**Background**

A firm that rents out bench-top loading cells to small factories needs a SCARA robot arm with a two-finger gripper. Each arm moves between renters several times a year. People who don't know it set it up, and they often drive it into the ends of its travel.

**Goals**

- Carry 20 kg, tool included, at 1000 mm reach.
- Swing that load at full reach through a quarter turn in 1 s and return empty as fast, fifteen times a minute.
- Sweep at least 225° about the base.
- Lift through at least 350 mm at 0.9 m/s, with the fingertips rising at least 120 mm above the bench.
- Turn a load of 0.5 kg·m² about the tool axis through half a turn in 0.6 s.
- Return to a taught point within ±0.05 mm.
- Grip blocks 30 to 40 mm wide from above, and 65 mm round billets from their free end.
- Hold the load when power fails.
- Survive a full-speed run into any end of travel, fully loaded, without damage.
- Allow routine adjustment at the renter's site with hand tools, the arm staying on its bench.

**Constraints**

- 1,000 a year. Works cost below €6,000 without the control cabinet, which is supplied separately with 200 V drives.
- At most 65 kg without the cabinet.
- The guard leaves 1200 mm above the bench.
- The bench plate has four M12 threads on a 200 mm square.
- Four air lines at 6 bar and fifteen signal wires must run from the base to sockets on the outer arm.
- Dry indoor use, IP20.
- The maker is a general machinery builder with sheet-metal, machining, gear-cutting, welding and painting shops. Its suppliers cast, forge, extrude and mould metal, plastics and rubber, and it buys drives and bearings from the trade.

# The design

**Twenty kilos at the end of a metre**

With 3 kg allowed for the lift shaft and its stops, 23 kg hangs at 1 m. I allow 20 kg for the outer link at 0.7 m and 13 kg for the inner link at 0.28 m. The shoulder then carries (23 × 1.0 + 20 × 0.7 + 13 × 0.28) × 9.81 = 400 N m of tilting moment, up to 400 / (2 × 0.141) = 1.4 kN on one foot bolt when the arm points over a corner. Inertia about the shoulder is roughly 35 kg·m².

A quarter turn in 1 s needs 4 × 1.57 / 1² = 6.3 rad/s², so 220 N m. The empty return needs about 100 N m. Over a 4 s cycle that averages √((220² + 100²) / 4) = 121 N m.

**Two level joints, one reducer size**

Links of 550 and 450 mm give the reach. Both joints turn about vertical axes, so gravity does not drive them and they need no brakes.

Each has a size 32 strain wave reducer whose crossed roller bearing also carries the arm. Planetary gears would cost less, but their backlash at 1 m works against ±0.05 mm. The shoulder's 1 kW motor could give 3.18 × 81 × 0.73 = 188 N m; the reducer's rating holds it to 153 N m, with 395 N m peak. Rotor and wave generator, about 0.0006 kg·m² together, count for 81² × 0.0006 = 4 kg·m² at the joint. They raise the swing to about 245 N m and the average to 138 N m. The elbow's 750 W motor gives 2.39 × 51 × 0.73 = 89 N m, 268 N m peak. In the shoulder swing, payload and lift shaft ask the elbow for 23 × 1.0 × 0.45 × 6.3 = 65 N m.

The elbow motor could sit in the base and drive through a belt. Standing at the elbow, its 2.6 kg adds only 2.6 × 0.55² = 0.8 kg·m², so the belt isn't worth its stretch.

**Lift and roll on one shaft**

A ball screw beside a splined shaft would need a second guided column and a bridge between them. I use one hollow Ø25 shaft with both screw and spline grooves, 25 mm lead and 710 mm long. A spline nut in the arm's floor turns it, and a ball screw nut above raises it. Turning the spline nut alone would also screw the shaft up or down, so the lift motor turns in step with the roll.

The weight is 23 × 9.81 = 226 N. A 400 W motor driving the screw nut directly would give about 285 N, too little margin. Through 25:50 teeth it gives 570 N, and 1700 N peak. At 1.1 m/s the motor turns at 5280 rpm, and at most 470 rpm more for the roll, inside its 6000.

The weight puts 226 × 0.025 / 2π = 0.9 N m on the screw nut, or 0.45 N m on the motor. Its spring-applied brake is ordered for at least the motor's rated 1.27 N m.

**Fifteen to one inside a narrow arm**

Half a turn in 0.6 s is 35 rad/s², so 17.5 N m on 0.5 kg·m². One 5:1 belt stage from the same 400 W motor gives 6 N m, and 18 N m at peak, which leaves nothing in hand. A single 15:1 stage from 16 teeth would need a 382 mm pulley. A third strain wave unit would do it, but the cost aim rules it out.

Two AT5 belts, 16:80 and 20:60 teeth, give 18 N m and 28 N m peak. Their pulleys have the zero-backlash tooth gap, because this load reverses. Long-belt pull at peak is 28 / 0.0477 = 590 N. The countershaft between the stages runs in a 6003 and a 6203 bearing, one on each side of its pinion.

**Long bodies without expensive tools**

The inner link has one section from end to end, so it is a hollow 6063 extrusion, 710 × 160 × 91 mm, with 14 mm decks and 8 mm sides. A casting would need a long core and more machining. Across the Ø116 access hole at the shoulder a section modulus of about 45 cm³ is left, so the stress stays under 400 N m / 45 cm³ = 9 MPa; stiffness and screw depth set the walls. The underside is faced together with the shoulder seat and is the datum for the elbow seat.

The outer link has a drum, rails and seats at several heights, so it is sand cast in A356, as are the base and the cable mast. At 1,000 a year a die-casting tool of this length would not pay. The chassis is a channel with 10 mm rails; a screwed deck plate and a doweled nut carrier close its front half to a box against twist.

Sheet-metal pieces are laser cut, and brackets are also bent. Pulleys are turned and hobbed. The arm cover is moulded in PC-ABS with a 3 mm wall and 1 to 2° draft, which keeps weight off the outer link.

**Wires and air past two joints**

Hollow reducers would let the cables through the joints, but they cost more and the motors would have to move aside. Instead a hollow mast behind the base carries its head over the shoulder axis, and a conduit crosses to a fitting on the elbow axis. The span stays 550 mm at every arm angle, so the conduit swivels in its fittings and the bundle inside it twists. The 24 mm bundle fills half of its 34 mm bore. The crown lies about 1030 mm above the bench. The mast is what limits the shoulder to ±132°.

**Running into the ends**

Steel and aluminium dogs land flat on urethane. The shoulder's motor could turn it at 300°/s, and the loaded arm and the rotor would then carry ½ × 39 × 5.24² = 535 J. Its drive is held to 190°/s, just above the 180°/s that the quarter turn reaches, which leaves ½ × 39 × 3.32² = 215 J. The shoulder pad fits in the 18 mm flange and takes about 1.2 cm³ × 30 MPa = 36 J.

The elbow could reach 540°/s, or 9.4 × 0.45 = 4.2 m/s at the load. From there even a 20° stroke would push the lowered lift shaft aside with 20 × 4.2² / (2 × 0.16) = 1.1 kN. Its drive is held to half that speed, 270°/s, which cuts the energy from an estimated 330 J, rotor included, to 330 / 4 = 83 J. The elbow has room for a 108 × 70 × 9 mm block, good for about 200 J. Urethane sleeves on the lift shaft cushion both ends of its stroke.

**A gripper that carries from below**

A bought 660 N pneumatic gripper closes 10 mm a jaw. Its fingers have flat tips for blocks, and above them a V whose lower flank lies under a round billet. Two 4 mm hoses pass through the shaft's 15 mm bore.

**Building and adjusting**

Each joint motor and reducer is built on its housing first. Then the inner link is bolted to the shoulder and the chassis to the link, through access holes. Spline nut, countershaft, lift unit, deck plate and roll motor follow from above, then harness, arm cover, mast and rear plate. Gripper and fingers come last.

To retension a belt, the arm cover is unscrewed and lifted up the conduit. Jack screws move the motor plates and the countershaft's yoke. The yoke's clamp screws are reached from under the arm, and its jack screw through a window in the deck plate.

**Check against the brief**

The new end stops, lifting points and transport lock asked for below are not yet in the model that follows, and it can't be released without them.

- 20 kg at 1000 mm: met by the drive sums. The shoulder's roller bearing has to be ordered for at least 400 N m of tilting moment, plus what motion adds.
- Quarter turn in 1 s, fifteen a minute: met on paper at peak, 245 of 395 N m. The average isn't shown: 138 of 153 N m leaves under a tenth, and the link masses are estimates. The links have to be weighed and the sum repeated before release.
- Sweep: met, 264°, of which the new stops may take up to 39°.
- Lift: met, 420 mm at 1.1 m/s; fingertips rise to 145 mm above the bench. At the bottom they are 275 mm below its top, so the full stroke is of use only beyond the bench's edge.
- Roll: met, 17.5 of 28 N m.
- ±0.05 mm: to be tested. The lift shaft bends sideways when it is low, an estimated 2 mm under the 126 N of the swing, so it needs time to settle.
- Blocks and billets: met for size, 24 to 44 mm between the tips, and 58 to 72 mm in the V. Blocks hang on friction, about 2 × 0.15 × 330 = 99 N, so 5 kg is a sensible limit in motion. The buyer has to say how heavy the blocks get: above 5 kg, though the arm carries 20 kg, they need a stronger and heavier gripper. A billet must be held near its middle and can't be taken from above, because the open tips are 44 mm apart. The fingers slide on from its free end, so over half its length has to stand clear of its support; the buyer has yet to say whether it does.
- Holding without power: met on brake torque for the lift, and for the grip only while the air supply lasts. The gripper has no spring, so its grip lasts only if the cell's valve keeps air on the closing side. The arm comes with a detented two-coil valve for the cell, which stays on closing when power fails, so that 99 N of friction still holds a block of 5 × 9.81 = 49 N. In the same box is a piloted check valve for the closing hose, which traps the air if the supply drops. It is fitted 100 mm above the shaft's end, which sinks 44 mm into the cover, so it stays out of the 45 mm opening. The trapped air holds that block at rest down to 6 × 49 / 99 = 3 bar; how long the grip then lasts is to be tested.
- Full-speed run into the stops: missed at the shoulder, where the pad covers a loaded arm only up to about √(36 / 215) = 41% of full speed, and less while the motor still pushes. Beyond that the flange's side and the dog's seat in the link can be dented. Missed at the elbow too, though the buffer can take its 83 J: with the lift shaft low, a loaded run at full speed into either stop would bend the shaft. At the elbow the load arrives at 4.7 × 0.45 = 2.1 m/s with ½ × 20 × 2.1² = 44 J, and a shaft that gives 2 mm under 126 N would stop it with up to √(2 × 44 × 63,000) = 2.4 kN. Both joints need shock absorbers in place of the urethane, the elbow's beside the inner link because the gap above it is only 14 mm, with a stroke long enough to spare the lowered shaft; stroke and energy, motor push included, are to be worked out, and the shoulder has 264 − 225 = 39° of sweep to give for it. The lift's stops are open too: the load brings ½ × 23 × 1.1² = 14 J, and the screw nut, pulleys and rotor add theirs. The 5 mm cushion of the down stroke has to be sized for the total, then both stops tested. The roll has no hard stop, only the drive's limit at ±360°.
- Site adjustment: to be tested. Hand tools do for the belts, but the cover has to rise along the lift shaft and the conduit together. Changing a shoulder or elbow motor means slinging the arm and unbolting a link, the price of motors in line with their reducers.
- Mass: met by estimate, 54 of 65 kg, and 60 + 1.3 = 61 kg at the estimate's upper end. For the moves between renters the model still lacks lifting points and a transport lock for the two joints without brakes; both must be added.
- Headroom: met for the arm itself, about 1030 mm without the gripper's hose loop. With the lift at its top, the check valve in that loop starts 1005 + 100 = 1105 mm above the bench, which leaves 95 mm under the guard for the valve and the hose's bend. Whether they fit is to be worked out from the chosen valve's length.
- Bench bolts: met, M12 on 200 mm.
- Air and signals: met. The gripper takes two of the four air lines, and its hose loop from arm to shaft top is left to the cell builder.
- IP20: met by design; the lift shaft is bare, but the gaps round it are (45 − 25) / 2 = 10 mm above and (48 − 25) / 2 = 11.5 mm below, under the limit of 12.5 mm. Where its end sinks into the cover, its 42 mm collar shuts the way in.
- €6,000: not costed; prices for the bought units, castings and shop hours have to be added up before release. The extruded link, the belts in place of a third reducer, the shared reducer and motor sizes and the laser-cut plates serve it.

design.py (build123d, millimetres) builds the pieces and their assembly, and ends with product, the parts list, where each made piece names the folder of its shop programs. Its other words: bodies: what moves as one, the first standing still; joins: how the copies of a body hold; joints: a tree, each at 0 in the pose drawn; stops: copies that meet at the end of a range; loops: pins that close a linkage; couples: gears, screws, belts and cables; order: each copy with the way it comes from, and how far; show: about six seconds of the product at work; stands: false if it is held, hung or bolted down; mounted: what a wall, door or bench holds; along: threaded on before the wire is fixed; edge: stands at a table's edge; carries: the load of its use; yearly: how many are made in a year; spec: the ratings, loads, sizes and flows of such a product; drives: what moves each axis; tools: tool points with their payload; unit: two parts of one bought reducer or screw; harnesses: wires and cables with their ends, holds and runs, cut to length. Part 1 of 4:

FILE: design.py
"""Four-axis SCARA robot, 20 kg at 1000 mm, with a two-finger gripper."""
import functools
import math

from build123d import *


# ---- Axes, pose and ranges
INNER_REACH, OUTER_REACH, STROKE = 550, 450, 420
J1_POSE, J2_POSE, J3_UNDER_TOP, J4_POSE = -43.5, 4.2, 2, -10
J1_LIMIT, J2_LIMIT, J4_LIMIT = 132, 150, 360
J1_RATIO, J2_RATIO = 80, 50

# ---- Shop sizes
PITCH = {3: 0.5, 4: 0.7, 5: 0.8, 6: 1, 8: 1.25, 10: 1.5, 12: 1.75}
TAP_DRILL = {3: 2.5, 4: 3.3, 5: 4.2, 6: 5, 8: 6.8, 10: 8.5, 12: 10.2}
CLEAR = {3: 3.4, 4: 4.5, 5: 5.5, 6: 6.6, 8: 9, 10: 11, 12: 14}
COUNTERBORE = {4: 8, 5: 10, 6: 11, 8: 15, 10: 17}
CAP_HEAD = {3: (5.5, 2.5), 4: (7, 3), 5: (8.5, 4), 6: (10, 5), 8: (13, 6), 10: (16, 8), 12: (18, 10)}  # ISO 4762: head, key
HEX_HEAD = {4: (7, 2.8), 12: (18, 7.5)}  # ISO 4017: across flats, height
BUTTON_HEAD = {3: (5.7, 1.65, 2), 4: (7.6, 2.2, 2.5), 5: (9.5, 2.75, 3)}  # ISO 7380: head, height, key
HEX_NUT = {3: (5.5, 2.4), 4: (7, 3.2)}  # ISO 4032: across flats, height
CLINCH_HOLE, CLINCH_SHANK, CLINCH_D, CLINCH_T = 5.4, 0.9, 7.9, 2  # self-clinching nut M4
CAST_DRAFT, LEAD_IN, FIT = 1.2, 0.5, 0.04
EDGE_BREAK = 0.3  # cut edges that a hand meets are chamfered or tumbled; they are drawn square
SHEET, BEND_R, SHORT_THREAD = 2, 2, 8
PIN_D, PIN_LENGTH, PIN_DEPTH, SUNK_HEAD = 5, 16, 9, 2.24  # ISO 2338 dowel and how deep it sits; ISO 10642 head, in diameters


def circle_of(count, diameter, first=0):
    """Places evenly spaced on a bolt circle."""
    turns = [math.radians(first + 360 * k / count) for k in range(count)]
    return [(diameter / 2 * math.cos(a), diameter / 2 * math.sin(a)) for a in turns]


def pairs(*places):
    """Each place and its mirror image across the first axis."""
    return [(u, side * v) for u, v in places for side in (-1, 1)]


def moved(places, du, dv=0):
    return [(u + du, v + dv) for u, v in places]


def lean(height, degrees=CAST_DRAFT):
    return height * math.tan(math.radians(degrees))


# ---- Servo motors: frame, spigot, bolt circle, flange, shaft, shaft length, key width, key length
MOTOR_80 = dict(frame=80, spigot=70, circle=90, flange=8, shaft=19, out=40, key=6, key_length=28)
MOTOR_60 = dict(frame=60, spigot=50, circle=70, flange=7, shaft=14, out=30, key=5, key_length=20)
SHOULDER_CASE, ELBOW_CASE, QUILL_CASE, BRAKE_LENGTH, ENCODER_LENGTH = 99, 85, 73, 29, 26
SHAFT_SHOULDER, SOCKET_OUT, SOCKET_BACK = 4, 7, 12

# ---- Size 32 hat-type strain wave unit, from its fixed face
GEAR_D, GEAR_RING, GEAR_OUT_D, GEAR_LENGTH, GEAR_SPLINE = 142, 27, 110, 42, 14
GEAR_FIXED_HOLES, GEAR_OUT_HOLES = circle_of(12, 132, 15), circle_of(16, 100)
GEAR_DECK, GEAR_THREAD = 16, 10  # the wall that carries the reducer
GEAR_SEALS, MOTOR_SEAL, SEAL_CORD, SEAL_GROOVE, SEAL_WIDTH = (120, 88), 74, 1.5, 1.2, 2
BIG_MOTOR_HOLES, SMALL_MOTOR_HOLES = circle_of(4, MOTOR_80["circle"], 45), circle_of(4, MOTOR_60["circle"], 45)
WASHER_D, WASHER_T = 24, 3

# ---- Adapter of a joint motor
MOUNT_T, MOUNT_SPIGOT_D, MOUNT_SPIGOT, MOUNT_LEAD_IN, MOUNT_THREAD = 9, 82, 8, 1, 11
MOUNT_SIDE = [(43.5, 29, 7), (51, 33, 2), (51, 45, 4)]  # one quarter, as x, y, corner radius
MOUNT_HOLES = pairs((-45.5, 38), (45.5, 38))
MOUNT_SEAL, MOUNT_SEAL_Z = 79, MOUNT_T + MOUNT_SPIGOT / 2
MOTOR_BACK = GEAR_DECK + MOUNT_T
WAVE_HUB_TOP = MOTOR_80["out"] - MOTOR_BACK + 0.5

# ---- Base
BASE_REAR, BASE_FRONT, BASE_HALF, BASE_CHAMFER, BASE_TOP = -132, 91, 86, 28, 316
BASE_WALL, BASE_REAR_WALL, BASE_DECK, BASE_FLOOR = 8, 10, 16, 16
FOOT_FRONT, FOOT_HALF, FOOT_TOP, FOOT_CORNER, FOOT_BLEND = 124, 117, 22, 10, 12
FOOT_HOLES, FOOT_SEAT, FOOT_WASHER, FOOT_BOLT = pairs((-100, 100), (100, 100)), 18, 2.5, 35
FOOT_SEAT_D, FOOT_SEATS = 80, pairs((-100, 127.5), (100, 127.5))  # bolt seats cut from the side
FOOT_DOWELS, DOWEL_D, DOWEL_DEPTH = pairs((0, 100)), 8, 12
BOTTOM_X, BOTTOM_OPENING, BOTTOM_RECESS, BOTTOM_DEPTH = -20, (160, 120), (188, 148), 6
BOTTOM_HOLES = pairs((-107, 45), (67, 45))
REAR_WINDOW_R, REAR_WINDOWS = 12, [(105, 150, 124), (264, 64, 68)]  # middle height, height, width
FLANGE_T, FLANGE_CUP_D = 18, 154
FLANGE_HOLES = pairs((65, 63), (-52, 72), (-114, 62))
PAD_X, PAD_LENGTH, PAD_PROUD, PAD_SCREWS = -87, 38, 2, 24
PAD_T, PAD_FLOOR, PAD_SLEEVE_D = 13, 4, 6  # the screw heads lie deeper than the stop can squeeze
REAR_PLATE_Z, REAR_GAP = 24, 2
GASKET_T, GASKET_INSET, REAR_SPACER_D = 3, 0.5, 8  # the spacers stop the plate with the foam squeezed by a third
REAR_HOLES = pairs((36, 71), (112, 71), (188, 71), (286, 71))  # z, y
REAR_AIR, REAR_SOCKET = [(104, y) for y in (-44, -22, 0, 22)], (70, -10)  # z, y

# ---- Board bracket and encoder board
BRACKET_X, BRACKET_TOP, BRACKET_HALF, BRACKET_FOOT = -47, 222, 54, 30
BRACKET_LINE = [(BRACKET_X + BRACKET_FOOT, SHEET / 2), (BRACKET_X, SHEET / 2), (BRACKET_X, BRACKET_TOP - BOTTOM_DEPTH)]
BRACKET_HOLES = pairs((BRACKET_X + 19, 38))
BRACKET_TIE_Z, BRACKET_TIES, BRACKET_EARTHS = 208, (-25, 0, 25), [(150, 46), (150, 32), (172, 46)]
BOARD_Z, BOARD_SIZE, BOARD_T, STANDOFF, STANDOFF_D = 82, (100, 104), 1.6, 8, 4.2
BOARD_HOLES = pairs((-45, 47), (45, 47))
CELL_HOLDERS, HOLDER_PEGS, PEG_D = [(-38, 24.5 - 19.5 * k) for k in range(4)], [(2.75, 6), (49.25, -6)], 2.65
TIE_SLOT, TIE_BRIDGE, LUG_T, EARTH_WASHER = (7, 3), 11, 0.8, 0.5
ENCODER_NETS = {axis: [f"+5V_{axis}", f"GND{axis}", f"PS{axis}+", f"PS{axis}-", f"BAT{axis}", f"GND{axis}", "SCREEN"] for axis in (1, 2, 3, 4)}
PANEL_NETS = ["LAMP", "COMMON", "BUTTON", "RELEASE"]
BOARD_SOCKETS = {  # place along the upper edge, nets from pin 1
    "J1": (14, [net for nets in ENCODER_NETS.values() for net in nets[:4]] + PANEL_NETS),
    "J2": (34, ENCODER_NETS[1] + [None]),
    "J3": (-18, [net for axis in (2, 3, 4) for net in ENCODER_NETS[axis] + [None]] + PANEL_NETS),
}

# ---- Cable mast: side outlines as x, z, corner radius
MAST_HALF, MAST_WALL, MAST_TOP, MAST_EDGE, MAST_BLEND = 23, 5, 604, 8, 6
MAST_FRONT = -140  # the post stands back, so that the link clears it at the J1 stop
MAST_SIDE = [(-194, 300, 0), (MAST_FRONT, 300, 0), (MAST_FRONT, 467, 28), (2, 536, 20), (14, 536, 10), (28, 560, 16), (28, MAST_TOP, 0), (-52, MAST_TOP, 0), (-194, 512, 50)]
MAST_BORE = [(-189, 296, 0), (MAST_FRONT - MAST_WALL, 296, 0), (MAST_FRONT - MAST_WALL, 470, 33), (8, 544, 20), (23, 564, 12), (23, MAST_TOP, 0), (-24, MAST_TOP, 0), (-24, 596, 3), (-54, 596, 20), (-189, 509, 45)]
MAST_HEAD_HALF = 31
MAST_HEAD = [(-50, 576, 3), (33, 590, 3), (33, MAST_TOP, 0), (-50, MAST_TOP, 0)]
MAST_BOX_HALF, MAST_BOX_REAR, MAST_BOX_TOP, MAST_BOX_EAVE, MAST_BOX_KNEE, MAST_BOX_WALL = 40, -196, 336, 321, 281, 7
MAST_BOX_ROOF, MAST_FLANGE_T, MAST_FLANGE_HALF, MAST_FLANGE_Z = 6, 8, 58, (205, 314)
MAST_HOLES = pairs((217, 49), (288, 49))  # z, y
MAST_PLATE_T, MAST_PLATE_X, MAST_PLATE_HOLES = 3, (-45, 33), pairs((-38, 24), (26, 24))
GLAND_DOWN, GLAND_Y, GLAND_THREAD, GLAND_SEAT_D, GLAND_LENGTH, MAIN_CABLE_D = 32, 18, 20, 30, 24, 12
FITTING_D, FITTING_HEIGHT, FITTING_THREAD, FITTING_BORE, CONDUIT_D = 58, 43, 40, 34, 45.2
FITTING_NUT_ROOM = (52, 8)

# ---- Inner link
LINK_Z, LINK_HEIGHT, LINK_HALF, LINK_EDGE_HALF, LINK_OVERHANG = 336, 91, 80, 75, 80
LINK_DECK, LINK_WALL, LINK_SEAT, LINK_ACCESS_D = 14, 8, 7, 116
END_PLATE_T, END_THREAD, END_HOLES = 3, 10, pairs((-70, 38), (70, 38))
ACCESS_SIZE, ACCESS_HOLES = 140, pairs((-62, 62), (62, 62))

# ---- Hard stops of J1 and J2: dogs land flat on urethane of 60 Shore D; a spigot or tongue takes the shear off each set of screws
J1_STOP_AT, J2_STOP_AT = J1_LIMIT + 0.5, J2_LIMIT + 0.5  # first touch
J1_SOLID_AT = J1_LIMIT + 4  # the dog's heel lies flat on the shoulder flange
DOG_LENGTH, DOG_HALF, DOG_HEEL_HALF, DOG_HEIGHT, DOG_FLOOR, DOG_HOLES = 86, 11, 28, 17, 6.5, [(26, 0), (74, 0)]
DOG_SPIGOT_X, DOG_SPIGOT_D, DOG_SPIGOT = 50, 28, 6
DOG_X = (BASE_HALF + PAD_PROUD) / math.sin(math.radians(J1_STOP_AT))
J2_STOP_R, BUFFER_LENGTH, BUFFER_WIDTH, BUFFER_HEIGHT = 132, 108, 70, 9  # the gap between the links leaves it room to bulge
ANCHOR_LENGTH, ANCHOR_WIDTH, ANCHOR_R, ANCHOR_RIM, ANCHOR_TOP, ANCHOR_FLOOR, ANCHOR_SUNK = 96, 20, 5, 3, 12, 5, 3
ANCHOR_HOLES = [(x, 0) for x in (-36, -12, 12, 36)]
ELBOW_DOG_X, ELBOW_DOG_T, ELBOW_DOG_FLOOR, ELBOW_DOG_HOLES, STOP_THREAD = (86, 186), 12.5, 4.5, pairs((162, 38)), 18
ELBOW_SPIGOT_X, ELBOW_SPIGOT_D, ELBOW_SPIGOT = 150, 60, 3
SPIGOT_PLAY, SPIGOT_GAP = 0.1, 0.2  # across each spigot, and under its end

# ---- Ball screw spline, size 25; heights from the underside of the outer link
ARM_Z = 441
QUILL_D, QUILL_BORE, QUILL_LENGTH, QUILL_LEAD, QUILL_END = 25, 15, 710, 25, -148
QUILL_PLAIN, GROOVE_R = 94, 2
QUILL_FLAT, SET_SEAT_R, SET_SEAT_D = 11.5, 10.5, 6.1
NUT_D, NUT_FLANGE_D, NUT_FLANGE_T, NUT_RING, NUT_HUB_D, NUT_HOLES = 66, 86, 7, 25, 52, circle_of(6, 75, 30)
SPLINE_NUT_LENGTH, SPLINE_NUT_PROUD, SPLINE_NUT_HOLES = 71, 8, circle_of(6, 44)
SCREW_NUT_LENGTH, SCREW_NUT_PROUD, SCREW_NUT_HOLES = 58, 10, circle_of(6, 38)
COLLAR_D, COLLAR_T, COLLAR_LOW, COLLAR_TURN, COLLAR_EDGE = 42, 12, 38, 10, 1
CUSHION_D, CUSHION_BORE, CUSHION_T = 41, 24.5, 5
SLEEVE_D, SLEEVE_BORE, SLEEVE_LENGTH, SLEEVE_LOW = 44, 24.5, 41, 55

# ---- Belt drives, AT5 to ISO 17396
BELT_PITCH, PITCH_LINE, BELT_BACK = 5, 0.61, 1.5
GAP_FLOOR, GAP_DEPTH, GAP_FLANK, GAP_ROOT_R, GAP_TIP_R = 2.7, 1.1, 25, 0.4, 0.6
ZERO_GAP_FLOOR = 2.5  # the zero-backlash gap, which the belt's tooth fills
LIFT_TEETH, SCREW_TEETH, MOTOR_TEETH, WHEEL_TEETH, PINION_TEETH, SPLINE_TEETH = 25, 50, 16, 80, 20, 60
LIFT_BELT, SHORT_BELT, LONG_BELT = 920, 455, 610
NARROW_FACE, WIDE_FACE, BELT_PLAY = 18, 27, 1
RIM_D, RIM_T, MOTOR_RIM_D, MOTOR_RIM_T, MOTOR_HUB_D, CAP_D, CAP_FLOOR = 34, 1.5, 43, 3, 21.5, 28, 2.5
REGISTER, REGISTER_COLLAR_D = 3, 60  # each nut's hub centres its pulley
GUIDED_FACE, SCREW_COLLAR, GUIDE_D, GUIDE_HOLES, GUIDE_THREAD = 17, 2.5, 85, circle_of(4, 68, 45), 5.5  # the screw pulley between its two flanges


def tip_radius(teeth):
    return teeth * BELT_PITCH / math.tau - PITCH_LINE


def gap_floor(teeth):
    """The roll drive's load reverses, so its four pulleys have the zero-backlash gap; the lift's two have the normal one."""
    return GAP_FLOOR if teeth in (LIFT_TEETH, SCREW_TEETH) else ZERO_GAP_FLOOR


def span(belt, small, large):
    """Centre distance that a belt of this pitch length gives."""
    step = (large - small) * BELT_PITCH / math.tau
    distance = belt / 2
    for _ in range(40):
        wrap = math.asin(step / distance)
        distance = (belt - (small + large) * BELT_PITCH / 2 - 2 * wrap * step) / (2 * math.cos(wrap))
    return distance


LIFT_MOTOR_X = OUTER_REACH - span(LIFT_BELT, LIFT_TEETH, SCREW_TEETH)
COUNTER_X = OUTER_REACH - span(LONG_BELT, PINION_TEETH, SPLINE_TEETH)
ROLL_MOTOR_X = COUNTER_X - span(SHORT_BELT, MOTOR_TEETH, WHEEL_TEETH)

# ---- Chassis of the outer link
CHASSIS_PLAN, CHASSIS_FLOOR, DRUM_R, DRUM_FRONT, CHASSIS_STOCK, LEDGE = (78.5, 61.2), 7, 77.5, 72, 3.5, 2.5
ELBOW_SEAT = LINK_Z + LINK_HEIGHT - LINK_SEAT + GEAR_LENGTH - ARM_Z
DECK_TOP = ELBOW_SEAT + GEAR_DECK
RAIL_Y, RAIL_T, RAIL_RAMP = 53, 10, (-30, 44)  # the rails rise out of the drum between these places
SPLINE_SEAT, RAIL_TOP, ROLL_SEAT = 8, 68, 94
TOWERS = [(129, 140), (167, 197)]  # a spanner reaches the lift belt's jack screws between them
BRACE_X, BRACE_T, BRACE_TOP, BRACE_PAD = (70, 205), 9, 35, (36, 16)  # diagonal ribs and a bulkhead keep the open part of the channel from twisting
EDGE_STOCK, BELT_ROOM_D, BELT_WAY_LENGTH, BELT_WAY_D, BELT_WAY_ANGLE = 2.5, 100, 60, 20, 5
BELT_WAYS = [Plane(Pos(OUTER_REACH, 0) * Rot(0, 0, side * BELT_WAY_ANGLE) * Pos(-BELT_WAY_LENGTH / 2, side * (BELT_ROOM_D - BELT_WAY_D - 0.2) / 2)) for side in (-1, 1)]
SLIDE_T, SLIDE_LENGTH, SLIDE_HALF, SLIDE_TRAVEL, SLIDE_HOLES = 6, 62, 62, 4, pairs((-20, RAIL_Y), (20, RAIL_Y))
BAR_SIZE, BAR_GAP, BAR_HALF, JACK_Y, LIFT_JACK, ROLL_JACK = 8, 2, 59, 36, 30, 16
CLIP_Y, CLIP_REACH, CLIP_T, CLIP_BORES = 26, 14, 1.2, (14.4, 8)
BARS = [(x + SLIDE_LENGTH / 2 + BAR_GAP + BAR_SIZE / 2, z) for x, z in ((LIFT_MOTOR_X, RAIL_TOP), (ROLL_MOTOR_X, ROLL_SEAT))]
MOTOR_HUB = MOTOR_60["out"] + 0.5 - SHAFT_SHOULDER - MOTOR_RIM_T - NARROW_FACE
LIFT_Z, SHORT_Z = (seat + SLIDE_T - SHAFT_SHOULDER - MOTOR_RIM_T - NARROW_FACE for seat in (RAIL_TOP, ROLL_SEAT))
SCREW_PULLEY_Z = LIFT_Z + (NARROW_FACE - GUIDED_FACE) / 2
LONG_Z, SPLINE_FACE, SCREW_FACE = 21, SPLINE_SEAT + NUT_FLANGE_T + SPLINE_NUT_PROUD, SCREW_PULLEY_Z + GUIDED_FACE + SCREW_COLLAR - REGISTER
PULLEY_BORE, SCREW_RECESS, SPLINE_RECESS, GUIDE_ROOM = 27, (60, 8), (78, 17), (88, 1.5)
WHEEL_FACE, WHEEL_HUB_D, WHEEL_WINDOWS, WHEEL_WINDOW_D = 17.5, 26, circle_of(8, 80), 25

# The countershaft's pinion runs between a floating 6003 and a located 6203, in a yoke that slides on the floor.
# Its clamp screws come up through slots from under the arm; a spanner reaches its jack screw through a window of the deck plate, ahead of the wheel.
JOURNAL, SHIM_D, SHIMS, HEAD_SHOULDER_D, FOOT_LEAD_IN = 17, 24, (0.5, 2), 35.8, 0.3
FOOT_BEARING, HEAD_BEARING = dict(d=35, t=10, race=22.8, land=31), dict(d=40, t=12, race=24.4, land=35)
FOOT_BEARING_Z, HEAD_BEARING_Z = LONG_Z - RIM_T - SHIMS[0] - FOOT_BEARING["t"], LONG_Z + WIDE_FACE + RIM_T + SHIMS[1]
YOKE_MOUTH, YOKE_TOP = (FOOT_BEARING_Z + FOOT_BEARING["t"], HEAD_BEARING_Z - SHIMS[1]), HEAD_BEARING_Z + HEAD_BEARING["t"]
YOKE_HALF, YOKE_FRONT, YOKE_POST, YOKE_POST_HALF, YOKE_BLEND, HOUSING_HALF = 23.5, 45, 20, 10, 10, 42
HOUSING_HOLES, RETAINER_HOLES = pairs((-13, 36), (35, 36)), pairs((-17.5, 17.5), (17.5, 17.5))
BED_X, BED_HALF = (COUNTER_X - 28, COUNTER_X + 70), 43
YOKE_JACK, YOKE_GAP, JACK_WINDOW_X, JACK_WINDOW = 30, 16, COUNTER_X + 74, (18, 76)
JACK_BLOCK_X, JACK_BLOCK_HALF, JACK_BLOCK_HEIGHT, JACK_BLOCK_HOLES = COUNTER_X + YOKE_FRONT + YOKE_GAP + BAR_SIZE / 2, 18, 10, pairs((0, 12))
COUNTER_TOP = SHORT_Z + WHEEL_FACE

# The deck plate and the doweled nut carrier close the channel to a box.
CARRIER_T, CARRIER_R, CARRIER_REAR, CARRIER_FLOOR, CARRIER_ROOM_D, CARRIER_BOSS_D = 8, 59, -104, 3.5, 88, 98
CARRIER_SEAT = SCREW_FACE + SCREW_NUT_PROUD + NUT_FLANGE_T - RAIL_TOP
CARRIER_HOLES, CARRIER_PINS = pairs((-97, RAIL_Y), (-53, RAIL_Y), (-22, RAIL_Y), *circle_of(1, 108, 45)), pairs((-82, RAIL_Y))
LID_T, LID_X, LID_OPENING = 5, (TOWERS[-1][1] + LEDGE + 0.5, OUTER_REACH + CARRIER_REAR - 1), WHEEL_HUB_D + 4
LID_HOLES = pairs(*[(LID_X[0] + 8 + 26 * k, RAIL_Y) for k in range(6)])
RAIL_HOLES = {
    RAIL_TOP: moved(CARRIER_HOLES, OUTER_REACH) + moved(SLIDE_HOLES, LIFT_MOTOR_X) + pairs((BARS[0][0], RAIL_Y)),
    ROLL_SEAT: moved(SLIDE_HOLES, ROLL_MOTOR_X) + pairs((BARS[1][0], RAIL_Y)),
}
RAIL_THREAD, LID_THREAD = 11, 13

# ---- Arm cover: each tier's radius at the elbow and at the nose
COVER_WALL, COVER_DRAFT, SKIRT_DRAFT = 3, 2, 1.5
SKIRT_EDGE, SHOULDER_EDGE, RIDGE_EDGE, SCALLOP_EDGE = 1.8, 3, 4, 2.5  # each ledge is as wide as its edge and its blend
SHOULDER_BLEND, RIDGE_BLEND = 1, 2  # at the foot of each tier
INNER_BLEND, SCALLOP_BLEND, BEHIND_RIDGE = 1, 0.8, 4  # radii inside; that of the skirt clears the nut carrier
SKIRT_PLAN, SKIRT_TOP = (83, 65), 79
SHOULDER_PLAN, SHOULDER_LINE = (78, 57), [(60, 225), (370, 161), (530, 112)]
RIDGE_PLAN, RIDGE_TOP, RIDGE_KNEE, RIDGE_SLOPE = (73, 30), 259, 106, 17.5
BOSS_STEPS, BOSS_BLEND, BOSS_OPENING = [(29, 172), (26.5, 188)], 1.5, 45  # steps as radius and height
SCALLOP_X, SCALLOP_Y, SCALLOP_R = 383, 64, 16
LAMP_X, LAMP_D, LAMP_HOLE, LAMP_WINDOW = 52, 28, 22, 30
ROOF_HOLES = pairs((-15, 35), (75, 35))
WINDOW_MIDDLE, WINDOW_SIZE, SLOPE_HOLES = 163, (122, 61), pairs((97, 35), (225, 35))  # down the slope, across
PANEL_AIR, PANEL_BUTTON, PANEL_SOCKET = [(183, 10), (203, -5), (183, -17), (205, 20)], (212, -22), (140, -17)
AIR_HOLE, AIR_INSIDE, BUTTON_HOLE = 14, 14, 10
DSUB_BODY, DSUB_CUTOUT, DSUB_HOLE, DSUB_HOLES = (27.5, 10.7), (28.4, 11.4), 3.2, [(-16.65, 0), (16.65, 0)]  # D-sub shell size A, IEC 60807-3
PANEL_HALF, PANEL_REAR, PANEL_FRONT, PANEL_LAP, PANEL_FOOT = 42, -45, 333, 30, 30
PANEL_Z = RIDGE_TOP - COVER_WALL - SHEET / 2
PANEL_KNEE = RIDGE_KNEE - lean(COVER_WALL + SHEET / 2, RIDGE_SLOPE / 2)
PANEL_LINE = [(PANEL_REAR, PANEL_Z - PANEL_LAP), (PANEL_REAR, PANEL_Z), (PANEL_KNEE, PANEL_Z), (PANEL_FRONT, PANEL_Z - lean(PANEL_FRONT - PANEL_KNEE, RIDGE_SLOPE)),
              (PANEL_FRONT, RAIL_TOP + CARRIER_T + SHEET / 2), (PANEL_FRONT + PANEL_FOOT, RAIL_TOP + CARRIER_T + SHEET / 2)]
PANEL_FOOT_HOLES, LAP_HOLES = pairs((PANEL_FRONT + 20, 28)), pairs((PANEL_Z - 20, 20))
SUPPORT_HALF, SUPPORT_X, SUPPORT_EARTH = 29, PANEL_REAR - SHEET, (160, 0)
SUPPORT_LINE = [(SUPPORT_X - 22, DECK_TOP + SHEET / 2), (SUPPORT_X, DECK_TOP + SHEET / 2), (SUPPORT_X, PANEL_Z - 8)]
SUPPORT_HOLES = pairs((SUPPORT_X - 14, 8))
RELIEF_HALF, RELIEF_X, RELIEF_STEP, RELIEF_TIE_Z, RELIEF_HOLES = 18, -13, 214, 237, pairs((198, 10))
RELIEF_LINE = [(PANEL_REAR, RELIEF_STEP - 24), (PANEL_REAR, RELIEF_STEP), (RELIEF_X, RELIEF_STEP), (RELIEF_X, RELIEF_TIE_Z + 7)]

# ---- Nut cover: steps as radius and depth
NUT_COVER_STEPS, NUT_COVER_WALL, NUT_COVER_BORE = [(47.5, 24), (44.5, 38), (32, 53)], 2.5, 48
NUT_COVER_EDGE, NUT_COVER_BLEND, ROOT_BLEND = 1.5, NUT_COVER_WALL / 2, 1  # outer edges; inside corners; roots of steps, tail and ears
TAIL_HALF, TAIL_SIDE = 40, [(-84, 0), (-84, -22), (-20, -36), (0, -36), (0, 0)]
EAR_T, EAR_D, EAR_HOLES = 8, 9, pairs((0, 53)) + [(-89, 0)]

# ---- Gripper, from its mounting face downward
ADAPTER_HUB_D, ADAPTER_HUB, ADAPTER_T, ADAPTER_FLOOR, ADAPTER_SEAT, ADAPTER_SCREW_Z = 40, 28, 10, 4, 30, 25
CLAMP_SLIT, CLAMP_RELIEF, CLAMP_SEAT, CLAMP_HOLES = 1.5, (-5, 12), 6, [(-16, 20), (-16, 32)]  # on the far side of the hub: x, z
GRIPPER_TOP, GRIPPER_LENGTH, GRIPPER_WIDTH, GRIPPER_STEP, GRIPPER_HEIGHT = 76, 120, 50, 26, 55
GRIPPER_HOLES, GRIPPER_PINS, ADAPTER_PIN_DEPTH = pairs((-30, 18), (30, 18)), [(-30, -7), (30, 7)], 7.5
PIN_SLOT_TRAVEL = 1  # the second dowel stands in a slot that points at the first
TOOL_HOSE, BARB_THREAD, BARB_HEX, BARB_LENGTH = 4, 3, 2, 7
JAW_TOP, JAW_FACE, JAW_INNER, JAW_STROKE, JAW_HOLES = -34, -56, 12, 10, [(35, 0), (50, 0)]
WEDGE_PIN = (17, -50)
FINGER_WIDTH, FINGER_FLOOR, FINGER_CROSS_D, FINGER_CROSS = 20, 12, 5, [(42.5, -6)]
FINGER_SIDE = [(24, 0, 0), (24, -24, 0), (50, -54, 9), (22, -81, 0), (22, -86, 0), (62, -86, 0), (70, -62, 60), (70, -8, 10), (62, 0, 0)]

# ---- Faces that pieces are set on
SIDE = Plane.XZ  # sketches as x, z
DOWN = Plane((0, 0, 0), (1, 0, 0), (0, 0, -1))
SLOPE = Plane(Pos(RIDGE_KNEE, 0, RIDGE_TOP) * Rot(0, RIDGE_SLOPE, 0))
GLAND_FACE = Plane(Pos(MAST_BOX_REAR, 0, MAST_BOX_KNEE) * Rot(0, 45, 0) * Rot(180, 0, 0) * Pos(GLAND_DOWN, 0, -1))
PIN_SLOT = Plane(GRIPPER_PINS[1], Vector(GRIPPER_PINS[1]) - Vector(GRIPPER_PINS[0]), (0, 0, 1))


def rearward(x):
    """The plane at x that looks to the rear; places on it are z, y."""
    return Plane((x, 0, 0), (0, 0, 1), (-1, 0, 0))


def radial(angle, z):
    """The plane through the Z axis that looks outward at this angle and height."""
    return Plane(Pos(0, 0, z) * Rot(0, 0, angle) * Rot(0, 90, 0))


def pad_face(side):
    """The floor of a stop pad's notch in the shoulder flange."""
    return Plane((PAD_X, side * (BASE_HALF + PAD_PROUD - PAD_T), FLANGE_T / 2), (1, 0, 0), (0, side, 0))


def link_end(way):
    return Plane((INNER_REACH / 2 + way * (INNER_REACH / 2 + LINK_OVERHANG), 0, LINK_HEIGHT / 2), (0, way, 0), (way, 0, 0))


# ---- Features
AXIS = [(0, 0)]
ON_FACE = (Align.CENTER, Align.CENTER, Align.MIN)


def boss(d, z0, z1, at=AXIS, on=Plane.XY, mode=Mode.ADD):
    with Locations(*[on.location * Pos(u, v, z0) for u, v in at]):
        Cylinder(d / 2, z1 - z0, align=ON_FACE, mode=mode)


def bore(d, z0, z1, at=AXIS, on=Plane.XY):
    boss(d, z0, z1, at, on, Mode.SUBTRACT)


def cone(d0, d1, z0, z1, at=AXIS, on=Plane.XY, mode=Mode.ADD):
    with Locations(*[on.location * Pos(u, v, z0) for u, v in at]):
        Cone(d0 / 2, d1 / 2, z1 - z0, align=ON_FACE, mode=mode)


def lead_in(d, z, way, at=AXIS, size=LEAD_IN):
    """The chamfer at the mouth of a bore that opens upward (1) or downward (-1)."""
    cone(*(d, d + 2 * size)[::way], *sorted((z, z - way * size)), at, mode=Mode.SUBTRACT)


def tapped(size, z, depth, at=AXIS, on=Plane.XY, way=-1):
    """Blind threads from the face at z, drilled two pitches deeper."""
    bore(size, *sorted((z, z + way * depth)), at, on)
    bore(TAP_DRILL[size], *sorted((z, z + way * (depth + 2 * PITCH[size]))), at, on)


def block(x0, x1, y0, y1, z0, z1, mode=Mode.ADD):
    with Locations((x0, y0, z0)):
        Box(x1 - x0, y1 - y0, z1 - z0, align=Align.MIN, mode=mode)


def prism(sketch, z0, z1, at=AXIS, on=Plane.XY, taper=0, mode=Mode.ADD):
    faces = [on.location * Pos(u, v, z0) * face for u, v in at for face in sketch.faces()]
    extrude(faces, z1 - z0, dir=on.z_dir, taper=taper, mode=mode)


def pocket(sketch, z0, z1, at=AXIS, on=Plane.XY):
    prism(sketch, z0, z1, at, on, mode=Mode.SUBTRACT)


def turned(*profile, mode=Mode.ADD):
    """A profile of radius, z revolved about Z."""
    revolve(SIDE * outline(profile), Axis.Z, mode=mode)


def outline(corners):
    """A sketch through corners u, v, with a radius where a third number is given."""
    points = [c[:2] for c in corners]
    clockwise = sum(a[0] * b[1] - b[0] * a[1] for a, b in zip(points, points[1:] + points[:1])) < 0
    with BuildSketch() as sketch:
        Polygon(*(points[::-1] if clockwise else points), align=None)
        for u, v, r in (c for c in corners if c[2:] and c[2]):
            fillet(sketch.vertices().sort_by_distance((u, v, 0))[0], r)
    return sketch.sketch


def panel(length, width, r=0):
    return outline([(a * length / 2, b * width / 2, r) for a, b in ((-1, -1), (1, -1), (1, 1), (-1, 1))])


def slot(length, width, angle=0):
    with BuildSketch() as sketch:
        SlotOverall(length, width, rotation=angle)
    return sketch.sketch


def flats(across, count=6):
    with BuildSketch() as sketch:
        RegularPolygon(across / 2, count, major_radius=False)
    return sketch.sketch


def round_nose(r, rear):
    """A strip from x = rear that ends in a half circle about the origin."""
    with BuildSketch() as sketch:
        with BuildLine():
            Polyline((0, r), (rear, r), (rear, -r), (0, -r))
            ThreePointArc((0, -r), (r, 0), (0, r))
        make_face()
    return sketch.sketch


def arm_plan(elbow, nose):
    """Round at the elbow and at the nose, with gently bowed flanks."""
    flank = (OUTER_REACH ** 2 + elbow ** 2 - nose ** 2) / (2 * (elbow - nose))
    turn = math.asin(OUTER_REACH / (flank - nose))
    x, y = OUTER_REACH + nose * math.sin(turn), nose * math.cos(turn)
    with BuildSketch() as sketch:
        with BuildLine():
            ThreePointArc((0, elbow), (-elbow, 0), (0, -elbow))
            TangentArc((0, -elbow), (x, -y), tangent=(1, 0))
            ThreePointArc((x, -y), (OUTER_REACH + nose, 0), (x, y))
            TangentArc((0, elbow), (x, y), tangent=(1, 0))
        make_face()
    return sketch.sketch


def bent(line):
    """The edge view of a bent sheet with this middle line."""
    with BuildSketch() as sketch:
        with BuildLine():
            FilletPolyline(*line, radius=BEND_R + SHEET / 2)
        trace(line_width=SHEET)
    return sketch.sketch


def drafted(sketch, z0, z1, degrees, true_at=0):
    """An upright solid whose sides lean in as they rise; it has the sketch's size at true_at."""
    with BuildPart() as solid:
        prism(sketch, z0, z1)
        draft([f for f in solid.faces() if abs(f.normal_at().Z) < 0.5], Plane.XY.offset(true_at), degrees)
    return solid.part


def parted(corners, half, edge=0):
    """A side outline drawn both ways from a parting at y = 0, with draft and rounded edges."""
    with BuildPart() as solid:
        add(SIDE * drafted(outline(corners), 0, half, CAST_DRAFT))
        if edge:
            fillet(solid.faces().sort_by(Axis.Y)[0].edges(), edge)
        mirror(about=Plane.XZ)
    return solid.part


def ring(d, hole, z0, z1, edge=LEAD_IN):
    """A turned ring with its outer edges chamfered."""
    turned((hole / 2, z0), (d / 2 - edge, z0), (d / 2, z0 + edge), (d / 2, z1 - edge), (d / 2 - edge, z1), (hole / 2, z1))


def seal_groove(inside, z):
    """The groove of an O-ring in the face at z."""
    r0, r1 = ((inside + SEAL_CORD + side * SEAL_WIDTH) / 2 for side in (-1, 1))
    turned((r0, z - SEAL_GROOVE), (r1, z - SEAL_GROOVE), (r1, z + SEAL_GROOVE), (r0, z + SEAL_GROOVE), mode=Mode.SUBTRACT)


@functools.cache
def toothed(teeth):
    """The outline of an AT5 pulley: open trapezoid gaps with rounded roots and tips."""
    half = gap_floor(teeth) / 2
    floor, mouth = tip_radius(teeth) - GAP_DEPTH, half + lean(2 * GAP_DEPTH, GAP_FLANK)
    gap = outline([(floor, -half, GAP_ROOT_R), (floor + 2 * GAP_DEPTH, -mouth), (floor + 2 * GAP_DEPTH, mouth), (floor, half, GAP_ROOT_R)])
    with BuildSketch() as sketch:
        Circle(tip_radius(teeth))
        with PolarLocations(0, teeth):
            add(gap, mode=Mode.SUBTRACT)
        fillet([v for v in sketch.vertices() if math.hypot(v.X, v.Y) > tip_radius(teeth) - 0.01], GAP_TIP_R)
    return sketch.sketch


def countersunk(size, z, at):
    with Locations(*[(x, y, z) for x, y in at]):
        CounterSinkHole(CLEAR[size] / 2, SUNK_HEAD * size / 2, counter_sink_angle=90)


def keyway_top(shaft, key):
    """DIN 6885: from the axis to the floor of the hub's keyway."""
    return shaft / 2 + key / 2 - 0.2


def keyseat_floor(shaft, key):
    return shaft / 2 - key / 2 - 0.5


def keyway(shaft, key, z0, z1):
    block(0, keyway_top(shaft, key), -key / 2, key / 2, z0, z1, Mode.SUBTRACT)


# ---- Base
def base_plan(rear=BASE_REAR, wall=0):
    half, front, flat = BASE_HALF - wall, BASE_FRONT - wall, BASE_HALF - BASE_CHAMFER - 0.4 * wall
    side = [(rear, half, wall / 2), (front - lean(flat) - (half - flat), half, 8), (front - lean(flat), flat, 25 - wall)]
    return outline(side + [(front, 0, 0)] + [(x, -y, r) for x, y, r in side[::-1]])


def foot_plan(stock=0):
    rear, edge = BASE_REAR - stock, FOOT_HALF - FOOT_CORNER
    front = FOOT_FRONT - lean(edge)
    side = [(rear, edge - stock, 0), (BASE_REAR + FOOT_CORNER, FOOT_HALF, FOOT_BLEND), (front - FOOT_CORNER, FOOT_HALF, FOOT_BLEND), (front, edge, FOOT_BLEND)]
    return outline(side + [(FOOT_FRONT, 0)] + [(x, -y, r) for x, y, r in side[::-1]])


def base_outside(stock=0):
    """The base without its hollows; stock lies on the underside, the top and the rear."""
    rear, rim = BASE_REAR - stock, FOOT_TOP - lean(2 * FOOT_HALF)
    with BuildPart() as base:
        prism(foot_plan(stock), -stock, FOOT_TOP + 1)
        pocket(outline([(0, FOOT_TOP), (2 * FOOT_HALF, rim), (0, BASE_TOP), (-2 * FOOT_HALF, rim)]), rear, FOOT_FRONT, on=Plane.YZ)
        prism(base_plan(rear), 0, BASE_TOP + stock)
        fillet([e for e in base.edges(Select.NEW) if e.center().X > rear + 1], 3)
    return base.part


def base_room():
    with BuildPart() as room:
        prism(base_plan(BASE_REAR + BASE_REAR_WALL, BASE_WALL), BASE_FLOOR, BASE_TOP - BASE_DECK)
        fillet(room.edges().group_by(Axis.Z)[0] + room.edges().group_by(Axis.Z)[-1], 3)
    return room.part


def make_base():
    rear = rearward(BASE_REAR)
    with BuildPart() as base:
        add(base_outside())
        add(base_room(), mode=Mode.SUBTRACT)
        bore(FLANGE_CUP_D, BASE_TOP - BASE_DECK - 3, BASE_TOP)
        lead_in(FLANGE_CUP_D, BASE_TOP, 1)
        tapped(8, BASE_TOP, BASE_DECK + 3, FLANGE_HOLES)
        pocket(panel(*BOTTOM_OPENING, 14), 0, BASE_FLOOR, [(BOTTOM_X, 0)])
        pocket(panel(*BOTTOM_RECESS, 14), 0, BOTTOM_DEPTH, [(BOTTOM_X, 0)])
        bore(4, 0, BASE_FLOOR, BOTTOM_HOLES)
        bore(CLEAR[12], 0, FOOT_TOP, FOOT_HOLES)
        bore(FOOT_SEAT_D, FOOT_SEAT, FOOT_TOP + 2, FOOT_SEATS)
        bore(DOWEL_D, 0, DOWEL_DEPTH, FOOT_DOWELS)
        for z, height, width in REAR_WINDOWS:
            pocket(panel(height, width, REAR_WINDOW_R), -BASE_REAR_WALL, 0, [(z, 0)], rear)
        bore(4, -BASE_REAR_WALL, 0, REAR_HOLES, rear)
        bore(6, -BASE_REAR_WALL, 0, MAST_HOLES, rear)
    return base.part


CUP_SEAT = LINK_Z + LINK_SEAT - GEAR_LENGTH - BASE_TOP
CUP_BOTTOM = CUP_SEAT - GEAR_DECK


def make_shoulder_flange():
    with BuildPart() as flange:
        prism(base_plan(), 0, FLANGE_T)
        boss(FLANGE_CUP_D - 2 * FIT, CUP_BOTTOM, 0)
        chamfer(flange.edges().sort_by(Axis.Z)[0], LEAD_IN)
        bore(GEAR_D, CUP_SEAT, FLANGE_T)
        lead_in(GEAR_D, FLANGE_T, 1)
        bore(MOUNT_SPIGOT_D, CUP_BOTTOM, CUP_SEAT)
        lead_in(MOUNT_SPIGOT_D, CUP_BOTTOM, -1, size=MOUNT_LEAD_IN)
        bore(5, CUP_BOTTOM, CUP_SEAT, GEAR_FIXED_HOLES)
        tapped(5, CUP_BOTTOM, MOUNT_THREAD, MOUNT_HOLES, way=1)
        bore(CLEAR[8], 0, FLANGE_T, FLANGE_HOLES)
        bore(COUNTERBORE[8], FLANGE_T / 2, FLANGE_T, FLANGE_HOLES)
        for side in (-1, 1):
            pocket(panel(PAD_LENGTH + 1, FLANGE_T), 0, PAD_T, on=pad_face(side))
            tapped(4, 0, SHORT_THREAD, circle_of(2, PAD_SCREWS), pad_face(side))
    return flange.part


def mount_plan():
    end = [(x, -y, r) for x, y, r in MOUNT_SIDE[::-1]] + MOUNT_SIDE
    return outline(end + [(-x, -y, r) for x, y, r in end])


def make_motor_adapter():
    """The motor's flange lies on z = 0; one O-ring seals that face, and one the spigot."""
    r, (low, high) = MOUNT_SPIGOT_D / 2, (MOUNT_SEAL_Z + side * SEAL_WIDTH / 2 for side in (-1, 1))
    with BuildPart() as adapter:
        prism(mount_plan(), 0, MOUNT_T)
        ring(MOUNT_SPIGOT_D - FIT / 2, 0, 0, MOUNT_T + MOUNT_SPIGOT)
        turned((r - SEAL_GROOVE, low), (r, low), (r, high), (r - SEAL_GROOVE, high), mode=Mode.SUBTRACT)
        bore(MOTOR_80["spigot"], 0, MOUNT_T + MOUNT_SPIGOT)
        lead_in(MOTOR_80["spigot"], 0, -1)
        seal_groove(MOTOR_SEAL, 0)
        bore(5, 0, MOUNT_T, BIG_MOTOR_HOLES)
        bore(CLEAR[5], 0, MOUNT_T, MOUNT_HOLES)
    return adapter.part


def make_stop_pad():
    with BuildPart() as pad:
        Box(PAD_LENGTH, FLANGE_T - 1, PAD_T, align=ON_FACE)
        bore(PAD_SLEEVE_D, 0, PAD_T, circle_of(2, PAD_SCREWS))
        bore(COUNTERBORE[4], PAD_FLOOR, PAD_T, circle_of(2, PAD_SCREWS))
    return pad.part


def make_bottom_plate():
    with BuildPart() as plate:
        prism(panel(*(size - 2 for size in BOTTOM_RECESS), 14), 0, SHEET, [(BOTTOM_X, 0)])
        bore(CLEAR[4], 0, SHEET, BOTTOM_HOLES + BRACKET_HOLES)
    return plate.part


def rear_corners(inset=0):
    """The rear plate, as z and y, notched round the mast's flange."""
    top, half, gap = BASE_TOP + FLANGE_T - inset, BASE_HALF - inset, 2 + inset
    side = [(REAR_PLATE_Z + inset, half, 2), (top, half, 2), (top, MAST_FLANGE_HALF + gap, 2), (MAST_FLANGE_Z[0] - gap, MAST_FLANGE_HALF + gap, 2)]
    return side + [(z, -y, r) for z, y, r in side[::-1]]


def socket_cutout(at, on=Plane.XY):
    pocket(panel(*DSUB_CUTOUT, 1), 0, SHEET, [at], on)
    bore(DSUB_HOLE, 0, SHEET, moved(DSUB_HOLES, *at), on)


def make_rear_plate():
    with BuildPart() as plate:
        prism(outline(rear_corners()), 0, SHEET)
        bore(CLEAR[4], 0, SHEET, REAR_HOLES)
        bore(AIR_HOLE + 0.5, 0, SHEET, REAR_AIR)
        socket_cutout((0, 0), Plane(Pos(*REAR_SOCKET) * Rot(0, 0, 90)))
    return plate.part


def make_rear_gasket():
    """At its free thickness."""
    z, height, width = REAR_WINDOWS[0]
    with BuildPart() as gasket:
        prism(outline(rear_corners(GASKET_INSET)), 0, GASKET_T)
        bore(REAR_SPACER_D, 0, GASKET_T, REAR_HOLES)
        pocket(panel(height, width, REAR_WINDOW_R), 0, GASKET_T, [(z, 0)])
    return gasket.part


STANDOFFS = [(BOARD_Z + v, u) for u, v in BOARD_HOLES]

def make_board_bracket():
    upright = Plane(Pos(0, 0, -BOTTOM_DEPTH) * rearward(BRACKET_X + SHEET / 2).location)
    with BuildPart() as bracket:
        prism(bent(BRACKET_LINE), -BRACKET_HALF, BRACKET_HALF, on=SIDE)
        fillet(bracket.edges().filter_by(Axis.X).group_by(Axis.Z)[-1], 6)
        bore(CLINCH_HOLE, 0, SHEET, BRACKET_HOLES)
        bore(STANDOFF_D, 0, SHEET, STANDOFFS, upright)
        bore(CLINCH_HOLE, 0, SHEET, BRACKET_EARTHS, upright)
        pocket(slot(*TIE_SLOT), 0, SHEET, [(BRACKET_TIE_Z, y + side * TIE_BRIDGE / 2) for y in BRACKET_TIES for side in (-1, 1)], upright)
    return bracket.part


def make_encoder_board():
    with BuildPart() as board:
        prism(panel(*BOARD_SIZE), 0, BOARD_T)
        bore(3.2, 0, BOARD_T, BOARD_HOLES)
        bore(PEG_D, 0, BOARD_T, [peg for holder in CELL_HOLDERS for peg in moved(HOLDER_PEGS, *holder)])
    return board.part


# ---- Cable mast
def raised(corners, by):
    return [(x, z + by * (z == MAST_TOP), r) for x, z, r in corners]


def mast_eaves(wall=0):
    """Bevels both upper edges of the gland box; with a wall, those of the room inside it."""
    run, fall = MAST_BOX_HALF - MAST_HALF + 3, MAST_BOX_TOP - MAST_BOX_EAVE
    drop = wall * math.hypot(run, fall) / run
    eave = [(MAST_BOX_HALF - 2 * run, MAST_BOX_TOP + fall), (MAST_BOX_HALF + run, MAST_BOX_EAVE - fall), (MAST_BOX_HALF + run, MAST_BOX_TOP + fall)]
    for side in (-1, 1):
        pocket(outline([(side * y, z - drop) for y, z in eave]), MAST_BOX_REAR, BASE_REAR, on=Plane.YZ)


def mast_outside(stock=0):
    """The mast without its hollow; stock lies on the head and on the flange."""
    front, (low, high) = BASE_REAR + stock, MAST_FLANGE_Z
    back, inner = BASE_REAR - MAST_FLANGE_T - 2, BASE_REAR - 1
    top = [(x, z + stock * (z == MAST_TOP), r) for x, z, r in MAST_HEAD]
    box = [(MAST_BOX_REAR, MAST_BOX_TOP, 0), (MAST_BOX_REAR, MAST_BOX_KNEE, 6), (inner, MAST_BOX_KNEE - (inner - MAST_BOX_REAR), 0), (inner, MAST_BOX_TOP, 0)]
    root, ledge = MAST_FRONT - 0.5, MAST_BOX_TOP  # the blend at the foot of the post
    foot = [(root - 2, ledge - 2), (inner, ledge - 2), (inner, ledge), (root, ledge, MAST_BLEND), (root, ledge + 2 * MAST_BLEND), (root - 2, ledge + 2 * MAST_BLEND)]
    (x0, z0, r0), (x1, z1, _) = MAST_HEAD[:2]  # the blends under the head
    chin, flank = Plane((x0, 0, z0 + lean(MAST_HEAD_HALF)), (0, 1, 0), (x1 - x0, 0, z1 - z0)), MAST_HALF - 0.1
    neck = [(flank - 2, 2, 0), (flank - 2, -2 * MAST_BLEND, 0), (flank, -2 * MAST_BLEND, 0), (flank, 0, MAST_BLEND), (MAST_HEAD_HALF - 1, 0, 0), (MAST_HEAD_HALF - 1, 2, 0)]
    with BuildPart() as mast:
        add(parted(box, MAST_BOX_HALF, 3))
        mast_eaves()
        add(parted(MAST_SIDE, MAST_HALF, MAST_EDGE))
        prism(outline(foot), MAST_EDGE - MAST_HALF, MAST_HALF - MAST_EDGE, on=SIDE)
        add(parted(top, MAST_HEAD_HALF))
        for side in (-1, 1):
            prism(outline([(side * y, z, r) for y, z, r in neck]), r0 + 1, x1 - x0 - MAST_EDGE - MAST_WALL, on=chin)
        add(parted([(back, low, 3), (front, low, 0), (front, high, 0), (back, high, 3)], MAST_FLANGE_HALF))
    return mast.part


def mast_room(past):
    """The cableway, running past both openings; it follows the roof of the gland box, so that the wall stays even."""
    rear, top, knee = MAST_BOX_REAR + MAST_BOX_WALL - 1, MAST_BOX_TOP - MAST_WALL, MAST_BOX_KNEE + 4
    wall, lintel = BASE_REAR - MAST_FLANGE_T - 2, MAST_FLANGE_Z[1] - 14
    sill = knee - (wall - rear)
    with BuildPart() as room:
        add(parted([(rear, top, 4), (rear, knee, 4), (wall, sill, 4), (BASE_REAR + past, sill, 0), (BASE_REAR + past, lintel, 0), (wall, lintel, 4), (wall, top, 4)], MAST_BOX_HALF - MAST_BOX_WALL, 3))
        mast_eaves(MAST_BOX_ROOF)
        roof = room.faces().filter_by(GeomType.PLANE).filter_by(lambda face: 0.5 < face.normal_at().Z < 0.9)
        fillet(roof.edges().filter_by_position(Axis.Z, lintel, top - 1), MAST_WALL / 2)
        add(parted(raised(MAST_BORE, past), MAST_HALF - MAST_WALL, MAST_WALL / 2))
    return room.part


MAST_STOCK, MAST_PRINT = 3, 40


def make_cable_mast():
    flange = rearward(BASE_REAR)
    with BuildPart() as mast:
        add(mast_outside(MAST_STOCK))
        add(mast_room(MAST_PRINT), mode=Mode.SUBTRACT)
        split(bisect_by=Plane.XY.offset(MAST_TOP), keep=Keep.BOTTOM)
        block(BASE_REAR, 0, -BASE_HALF, BASE_HALF, 0, MAST_BOX_TOP, Mode.SUBTRACT)
        bore(FITTING_NUT_ROOM[0], MAST_TOP - FITTING_NUT_ROOM[1], MAST_TOP)
        tapped(3, MAST_TOP, SHORT_THREAD, MAST_PLATE_HOLES)
        bore(CLEAR[6], 0, MAST_FLANGE_T, MAST_HOLES, flange)
        bore(COUNTERBORE[6] + 1, MAST_FLANGE_T, 2 * MAST_FLANGE_T, MAST_HOLES, flange)
        bore(GLAND_SEAT_D, 0, 2, pairs((0, GLAND_Y)), GLAND_FACE)
        bore(GLAND_THREAD, -MAST_BOX_WALL - 2, 0, pairs((0, GLAND_Y)), GLAND_FACE)
    return mast.part


def make_mast_plate():
    rear, front = MAST_PLATE_X
    with BuildPart() as plate:
        prism(panel(front - rear, 2 * MAST_HEAD_HALF, 2), 0, MAST_PLATE_T, [((rear + front) / 2, 0)])
        bore(FITTING_THREAD + 0.5, 0, MAST_PLATE_T)
        countersunk(3, MAST_PLATE_T, MAST_PLATE_HOLES)
    return plate.part


# ---- Inner link
def link_section(deck=0, wall=0, r=3):
    """Flat above and below, barrel-shaped at the sides; about its middle."""
    bulge = LINK_HALF - LINK_EDGE_HALF
    barrel = ((LINK_HEIGHT / 2) ** 2 + bulge ** 2) / (2 * bulge)
    z = LINK_HEIGHT / 2 - deck
    y = LINK_HALF - barrel + math.sqrt((barrel - wall) ** 2 - z ** 2)
    with BuildSketch() as section:
        with BuildLine():
            for side in (-1, 1):
                ThreePointArc((side * y, -side * z), (side * (LINK_HALF - wall), 0), (side * y, side * z))
                Line((side * y, side * z), (-side * y, side * z))
        make_face()
        fillet(section.vertices(), r)
    return section.sketch


def link_hollow():
    return link_section(LINK_DECK, LINK_WALL, 6)


def anchor_plan(more=0):
    return panel(ANCHOR_LENGTH + 2 * more, ANCHOR_WIDTH + 2 * more, ANCHOR_R + more)


ANCHOR_X = INNER_REACH - J2_STOP_R


def make_inner_link():
    """The underside is faced with the J1 seat, and is the datum for the top face and the J2 seat."""
    with BuildPart() as link:
        prism(link_section(), -INNER_REACH - 2 * LINK_OVERHANG, 0, on=link_end(1))
        pocket(link_hollow(), -INNER_REACH - 2 * LINK_OVERHANG, 0, on=link_end(1))
        for joint in (Plane.XY, Plane(Pos(INNER_REACH, 0, LINK_HEIGHT) * DOWN.location)):
            bore(GEAR_OUT_D, 0, LINK_SEAT, on=joint)
            cone(GEAR_OUT_D + 2 * LEAD_IN, GEAR_OUT_D, 0, LEAD_IN, on=joint, mode=Mode.SUBTRACT)
            bore(CLEAR[5], 0, LINK_DECK, GEAR_OUT_HOLES, joint)
            bore(LINK_ACCESS_D, LINK_HEIGHT - LINK_DECK, LINK_HEIGHT, on=joint)
            bore(4, LINK_HEIGHT - LINK_DECK, LINK_HEIGHT, ACCESS_HOLES, joint)
        bore(10, 0, LINK_DECK, moved(DOG_HOLES, DOG_X))
        bore(DOG_SPIGOT_D, 0, DOG_SPIGOT + SPIGOT_GAP, [(DOG_X + DOG_SPIGOT_X, 0)])
        lead_in(DOG_SPIGOT_D, 0, -1, [(DOG_X + DOG_SPIGOT_X, 0)])
        pocket(anchor_plan(FIT), LINK_HEIGHT - ANCHOR_SUNK, LINK_HEIGHT, [(ANCHOR_X, 0)])
        bore(6, LINK_HEIGHT - LINK_DECK, LINK_HEIGHT, moved(ANCHOR_HOLES, ANCHOR_X))
        for way in (-1, 1):
            tapped(4, 0, END_THREAD, END_HOLES, link_end(way))
    return link.part


def make_end_plate():
    with BuildPart() as plate:
        prism(link_section(), 0, END_PLATE_T)
        bore(CLEAR[4], 0, END_PLATE_T, END_HOLES)
    return plate.part


def make_access_cover():
    with BuildPart() as cover:
        prism(panel(ACCESS_SIZE, ACCESS_SIZE, 6), 0, SHEET)
        bore(CLEAR[4], 0, SHEET, ACCESS_HOLES)
    return cover.part


def dog_plan():
    """Either face of the nose lands flat on a stop pad, and the heel behind it on the side of the shoulder flange."""
    nose, heel = lean(DOG_HALF, J1_STOP_AT - 90), BASE_HALF / math.sin(math.radians(J1_SOLID_AT)) - DOG_X
    side = [(nose, DOG_HALF, 2), (heel + lean(DOG_HALF, J1_SOLID_AT - 90), DOG_HALF, 4.5), (heel + lean(DOG_HEEL_HALF, J1_SOLID_AT - 90), DOG_HEEL_HALF, 2),
            (DOG_SPIGOT_X, DOG_HEEL_HALF, 2), (DOG_LENGTH, DOG_HALF, 2)]
    return outline([(0, 0, 2)] + side + [(x, -y, r) for x, y, r in side[::-1]])


def spigot(d, length, x):
    """A pilot under z = 0 for a bore of d, with its lead-in."""
    boss(d - SPIGOT_PLAY, LEAD_IN - length, 0, [(x, 0)])
    cone(d - SPIGOT_PLAY - 2 * LEAD_IN, d - SPIGOT_PLAY, -length, LEAD_IN - length, [(x, 0)])


def make_stop_dog():
    with BuildPart() as dog:
        prism(dog_plan(), 0, DOG_HEIGHT)
        spigot(DOG_SPIGOT_D, DOG_SPIGOT, DOG_SPIGOT_X)
        bore(CLEAR[10], 0, DOG_HEIGHT, DOG_HOLES)
        bore(COUNTERBORE[10], DOG_FLOOR, DOG_HEIGHT, DOG_HOLES)
    return dog.part


def make_elbow_buffer():
    with BuildPart() as buffer:
        Box(BUFFER_LENGTH, BUFFER_WIDTH, BUFFER_HEIGHT, align=ON_FACE)
        pocket(anchor_plan(), 0, BUFFER_HEIGHT)
    return buffer.part


def make_buffer_anchor():
    """It stands in a slot of the link and backs the buffer, which its rim keeps down."""
    with BuildPart() as anchor:
        prism(anchor_plan(), -ANCHOR_SUNK, BUFFER_HEIGHT)
        chamfer(anchor.edges().group_by(Axis.Z)[0], FOOT_LEAD_IN)
        prism(anchor_plan(ANCHOR_RIM), BUFFER_HEIGHT, ANCHOR_TOP)
        bore(CLEAR[6], -ANCHOR_SUNK, ANCHOR_TOP, ANCHOR_HOLES)
        bore(COUNTERBORE[6], ANCHOR_FLOOR, ANCHOR_TOP, ANCHOR_HOLES)
    return anchor.part


def elbow_dog_plan():
    """Either flank lands flat on a long side of the buffer; x is from the J2 axis."""
    flank = 180 - J2_STOP_AT
    point = BUFFER_WIDTH / 2 / math.sin(math.radians(flank))
    side = [(x, lean(x - point, flank), 5) for x in ELBOW_DOG_X]
    return outline(side + [(x, -y, r) for x, y, r in side[::-1]])


def make_elbow_dog():
    with BuildPart() as dog:
        prism(elbow_dog_plan(), 0, ELBOW_DOG_T)
        spigot(ELBOW_SPIGOT_D, ELBOW_SPIGOT, ELBOW_SPIGOT_X)
        bore(CLEAR[8], 0, ELBOW_DOG_T, ELBOW_DOG_HOLES)
        bore(COUNTERBORE[8], ELBOW_DOG_FLOOR, ELBOW_DOG_T, ELBOW_DOG_HOLES)
    return dog.part
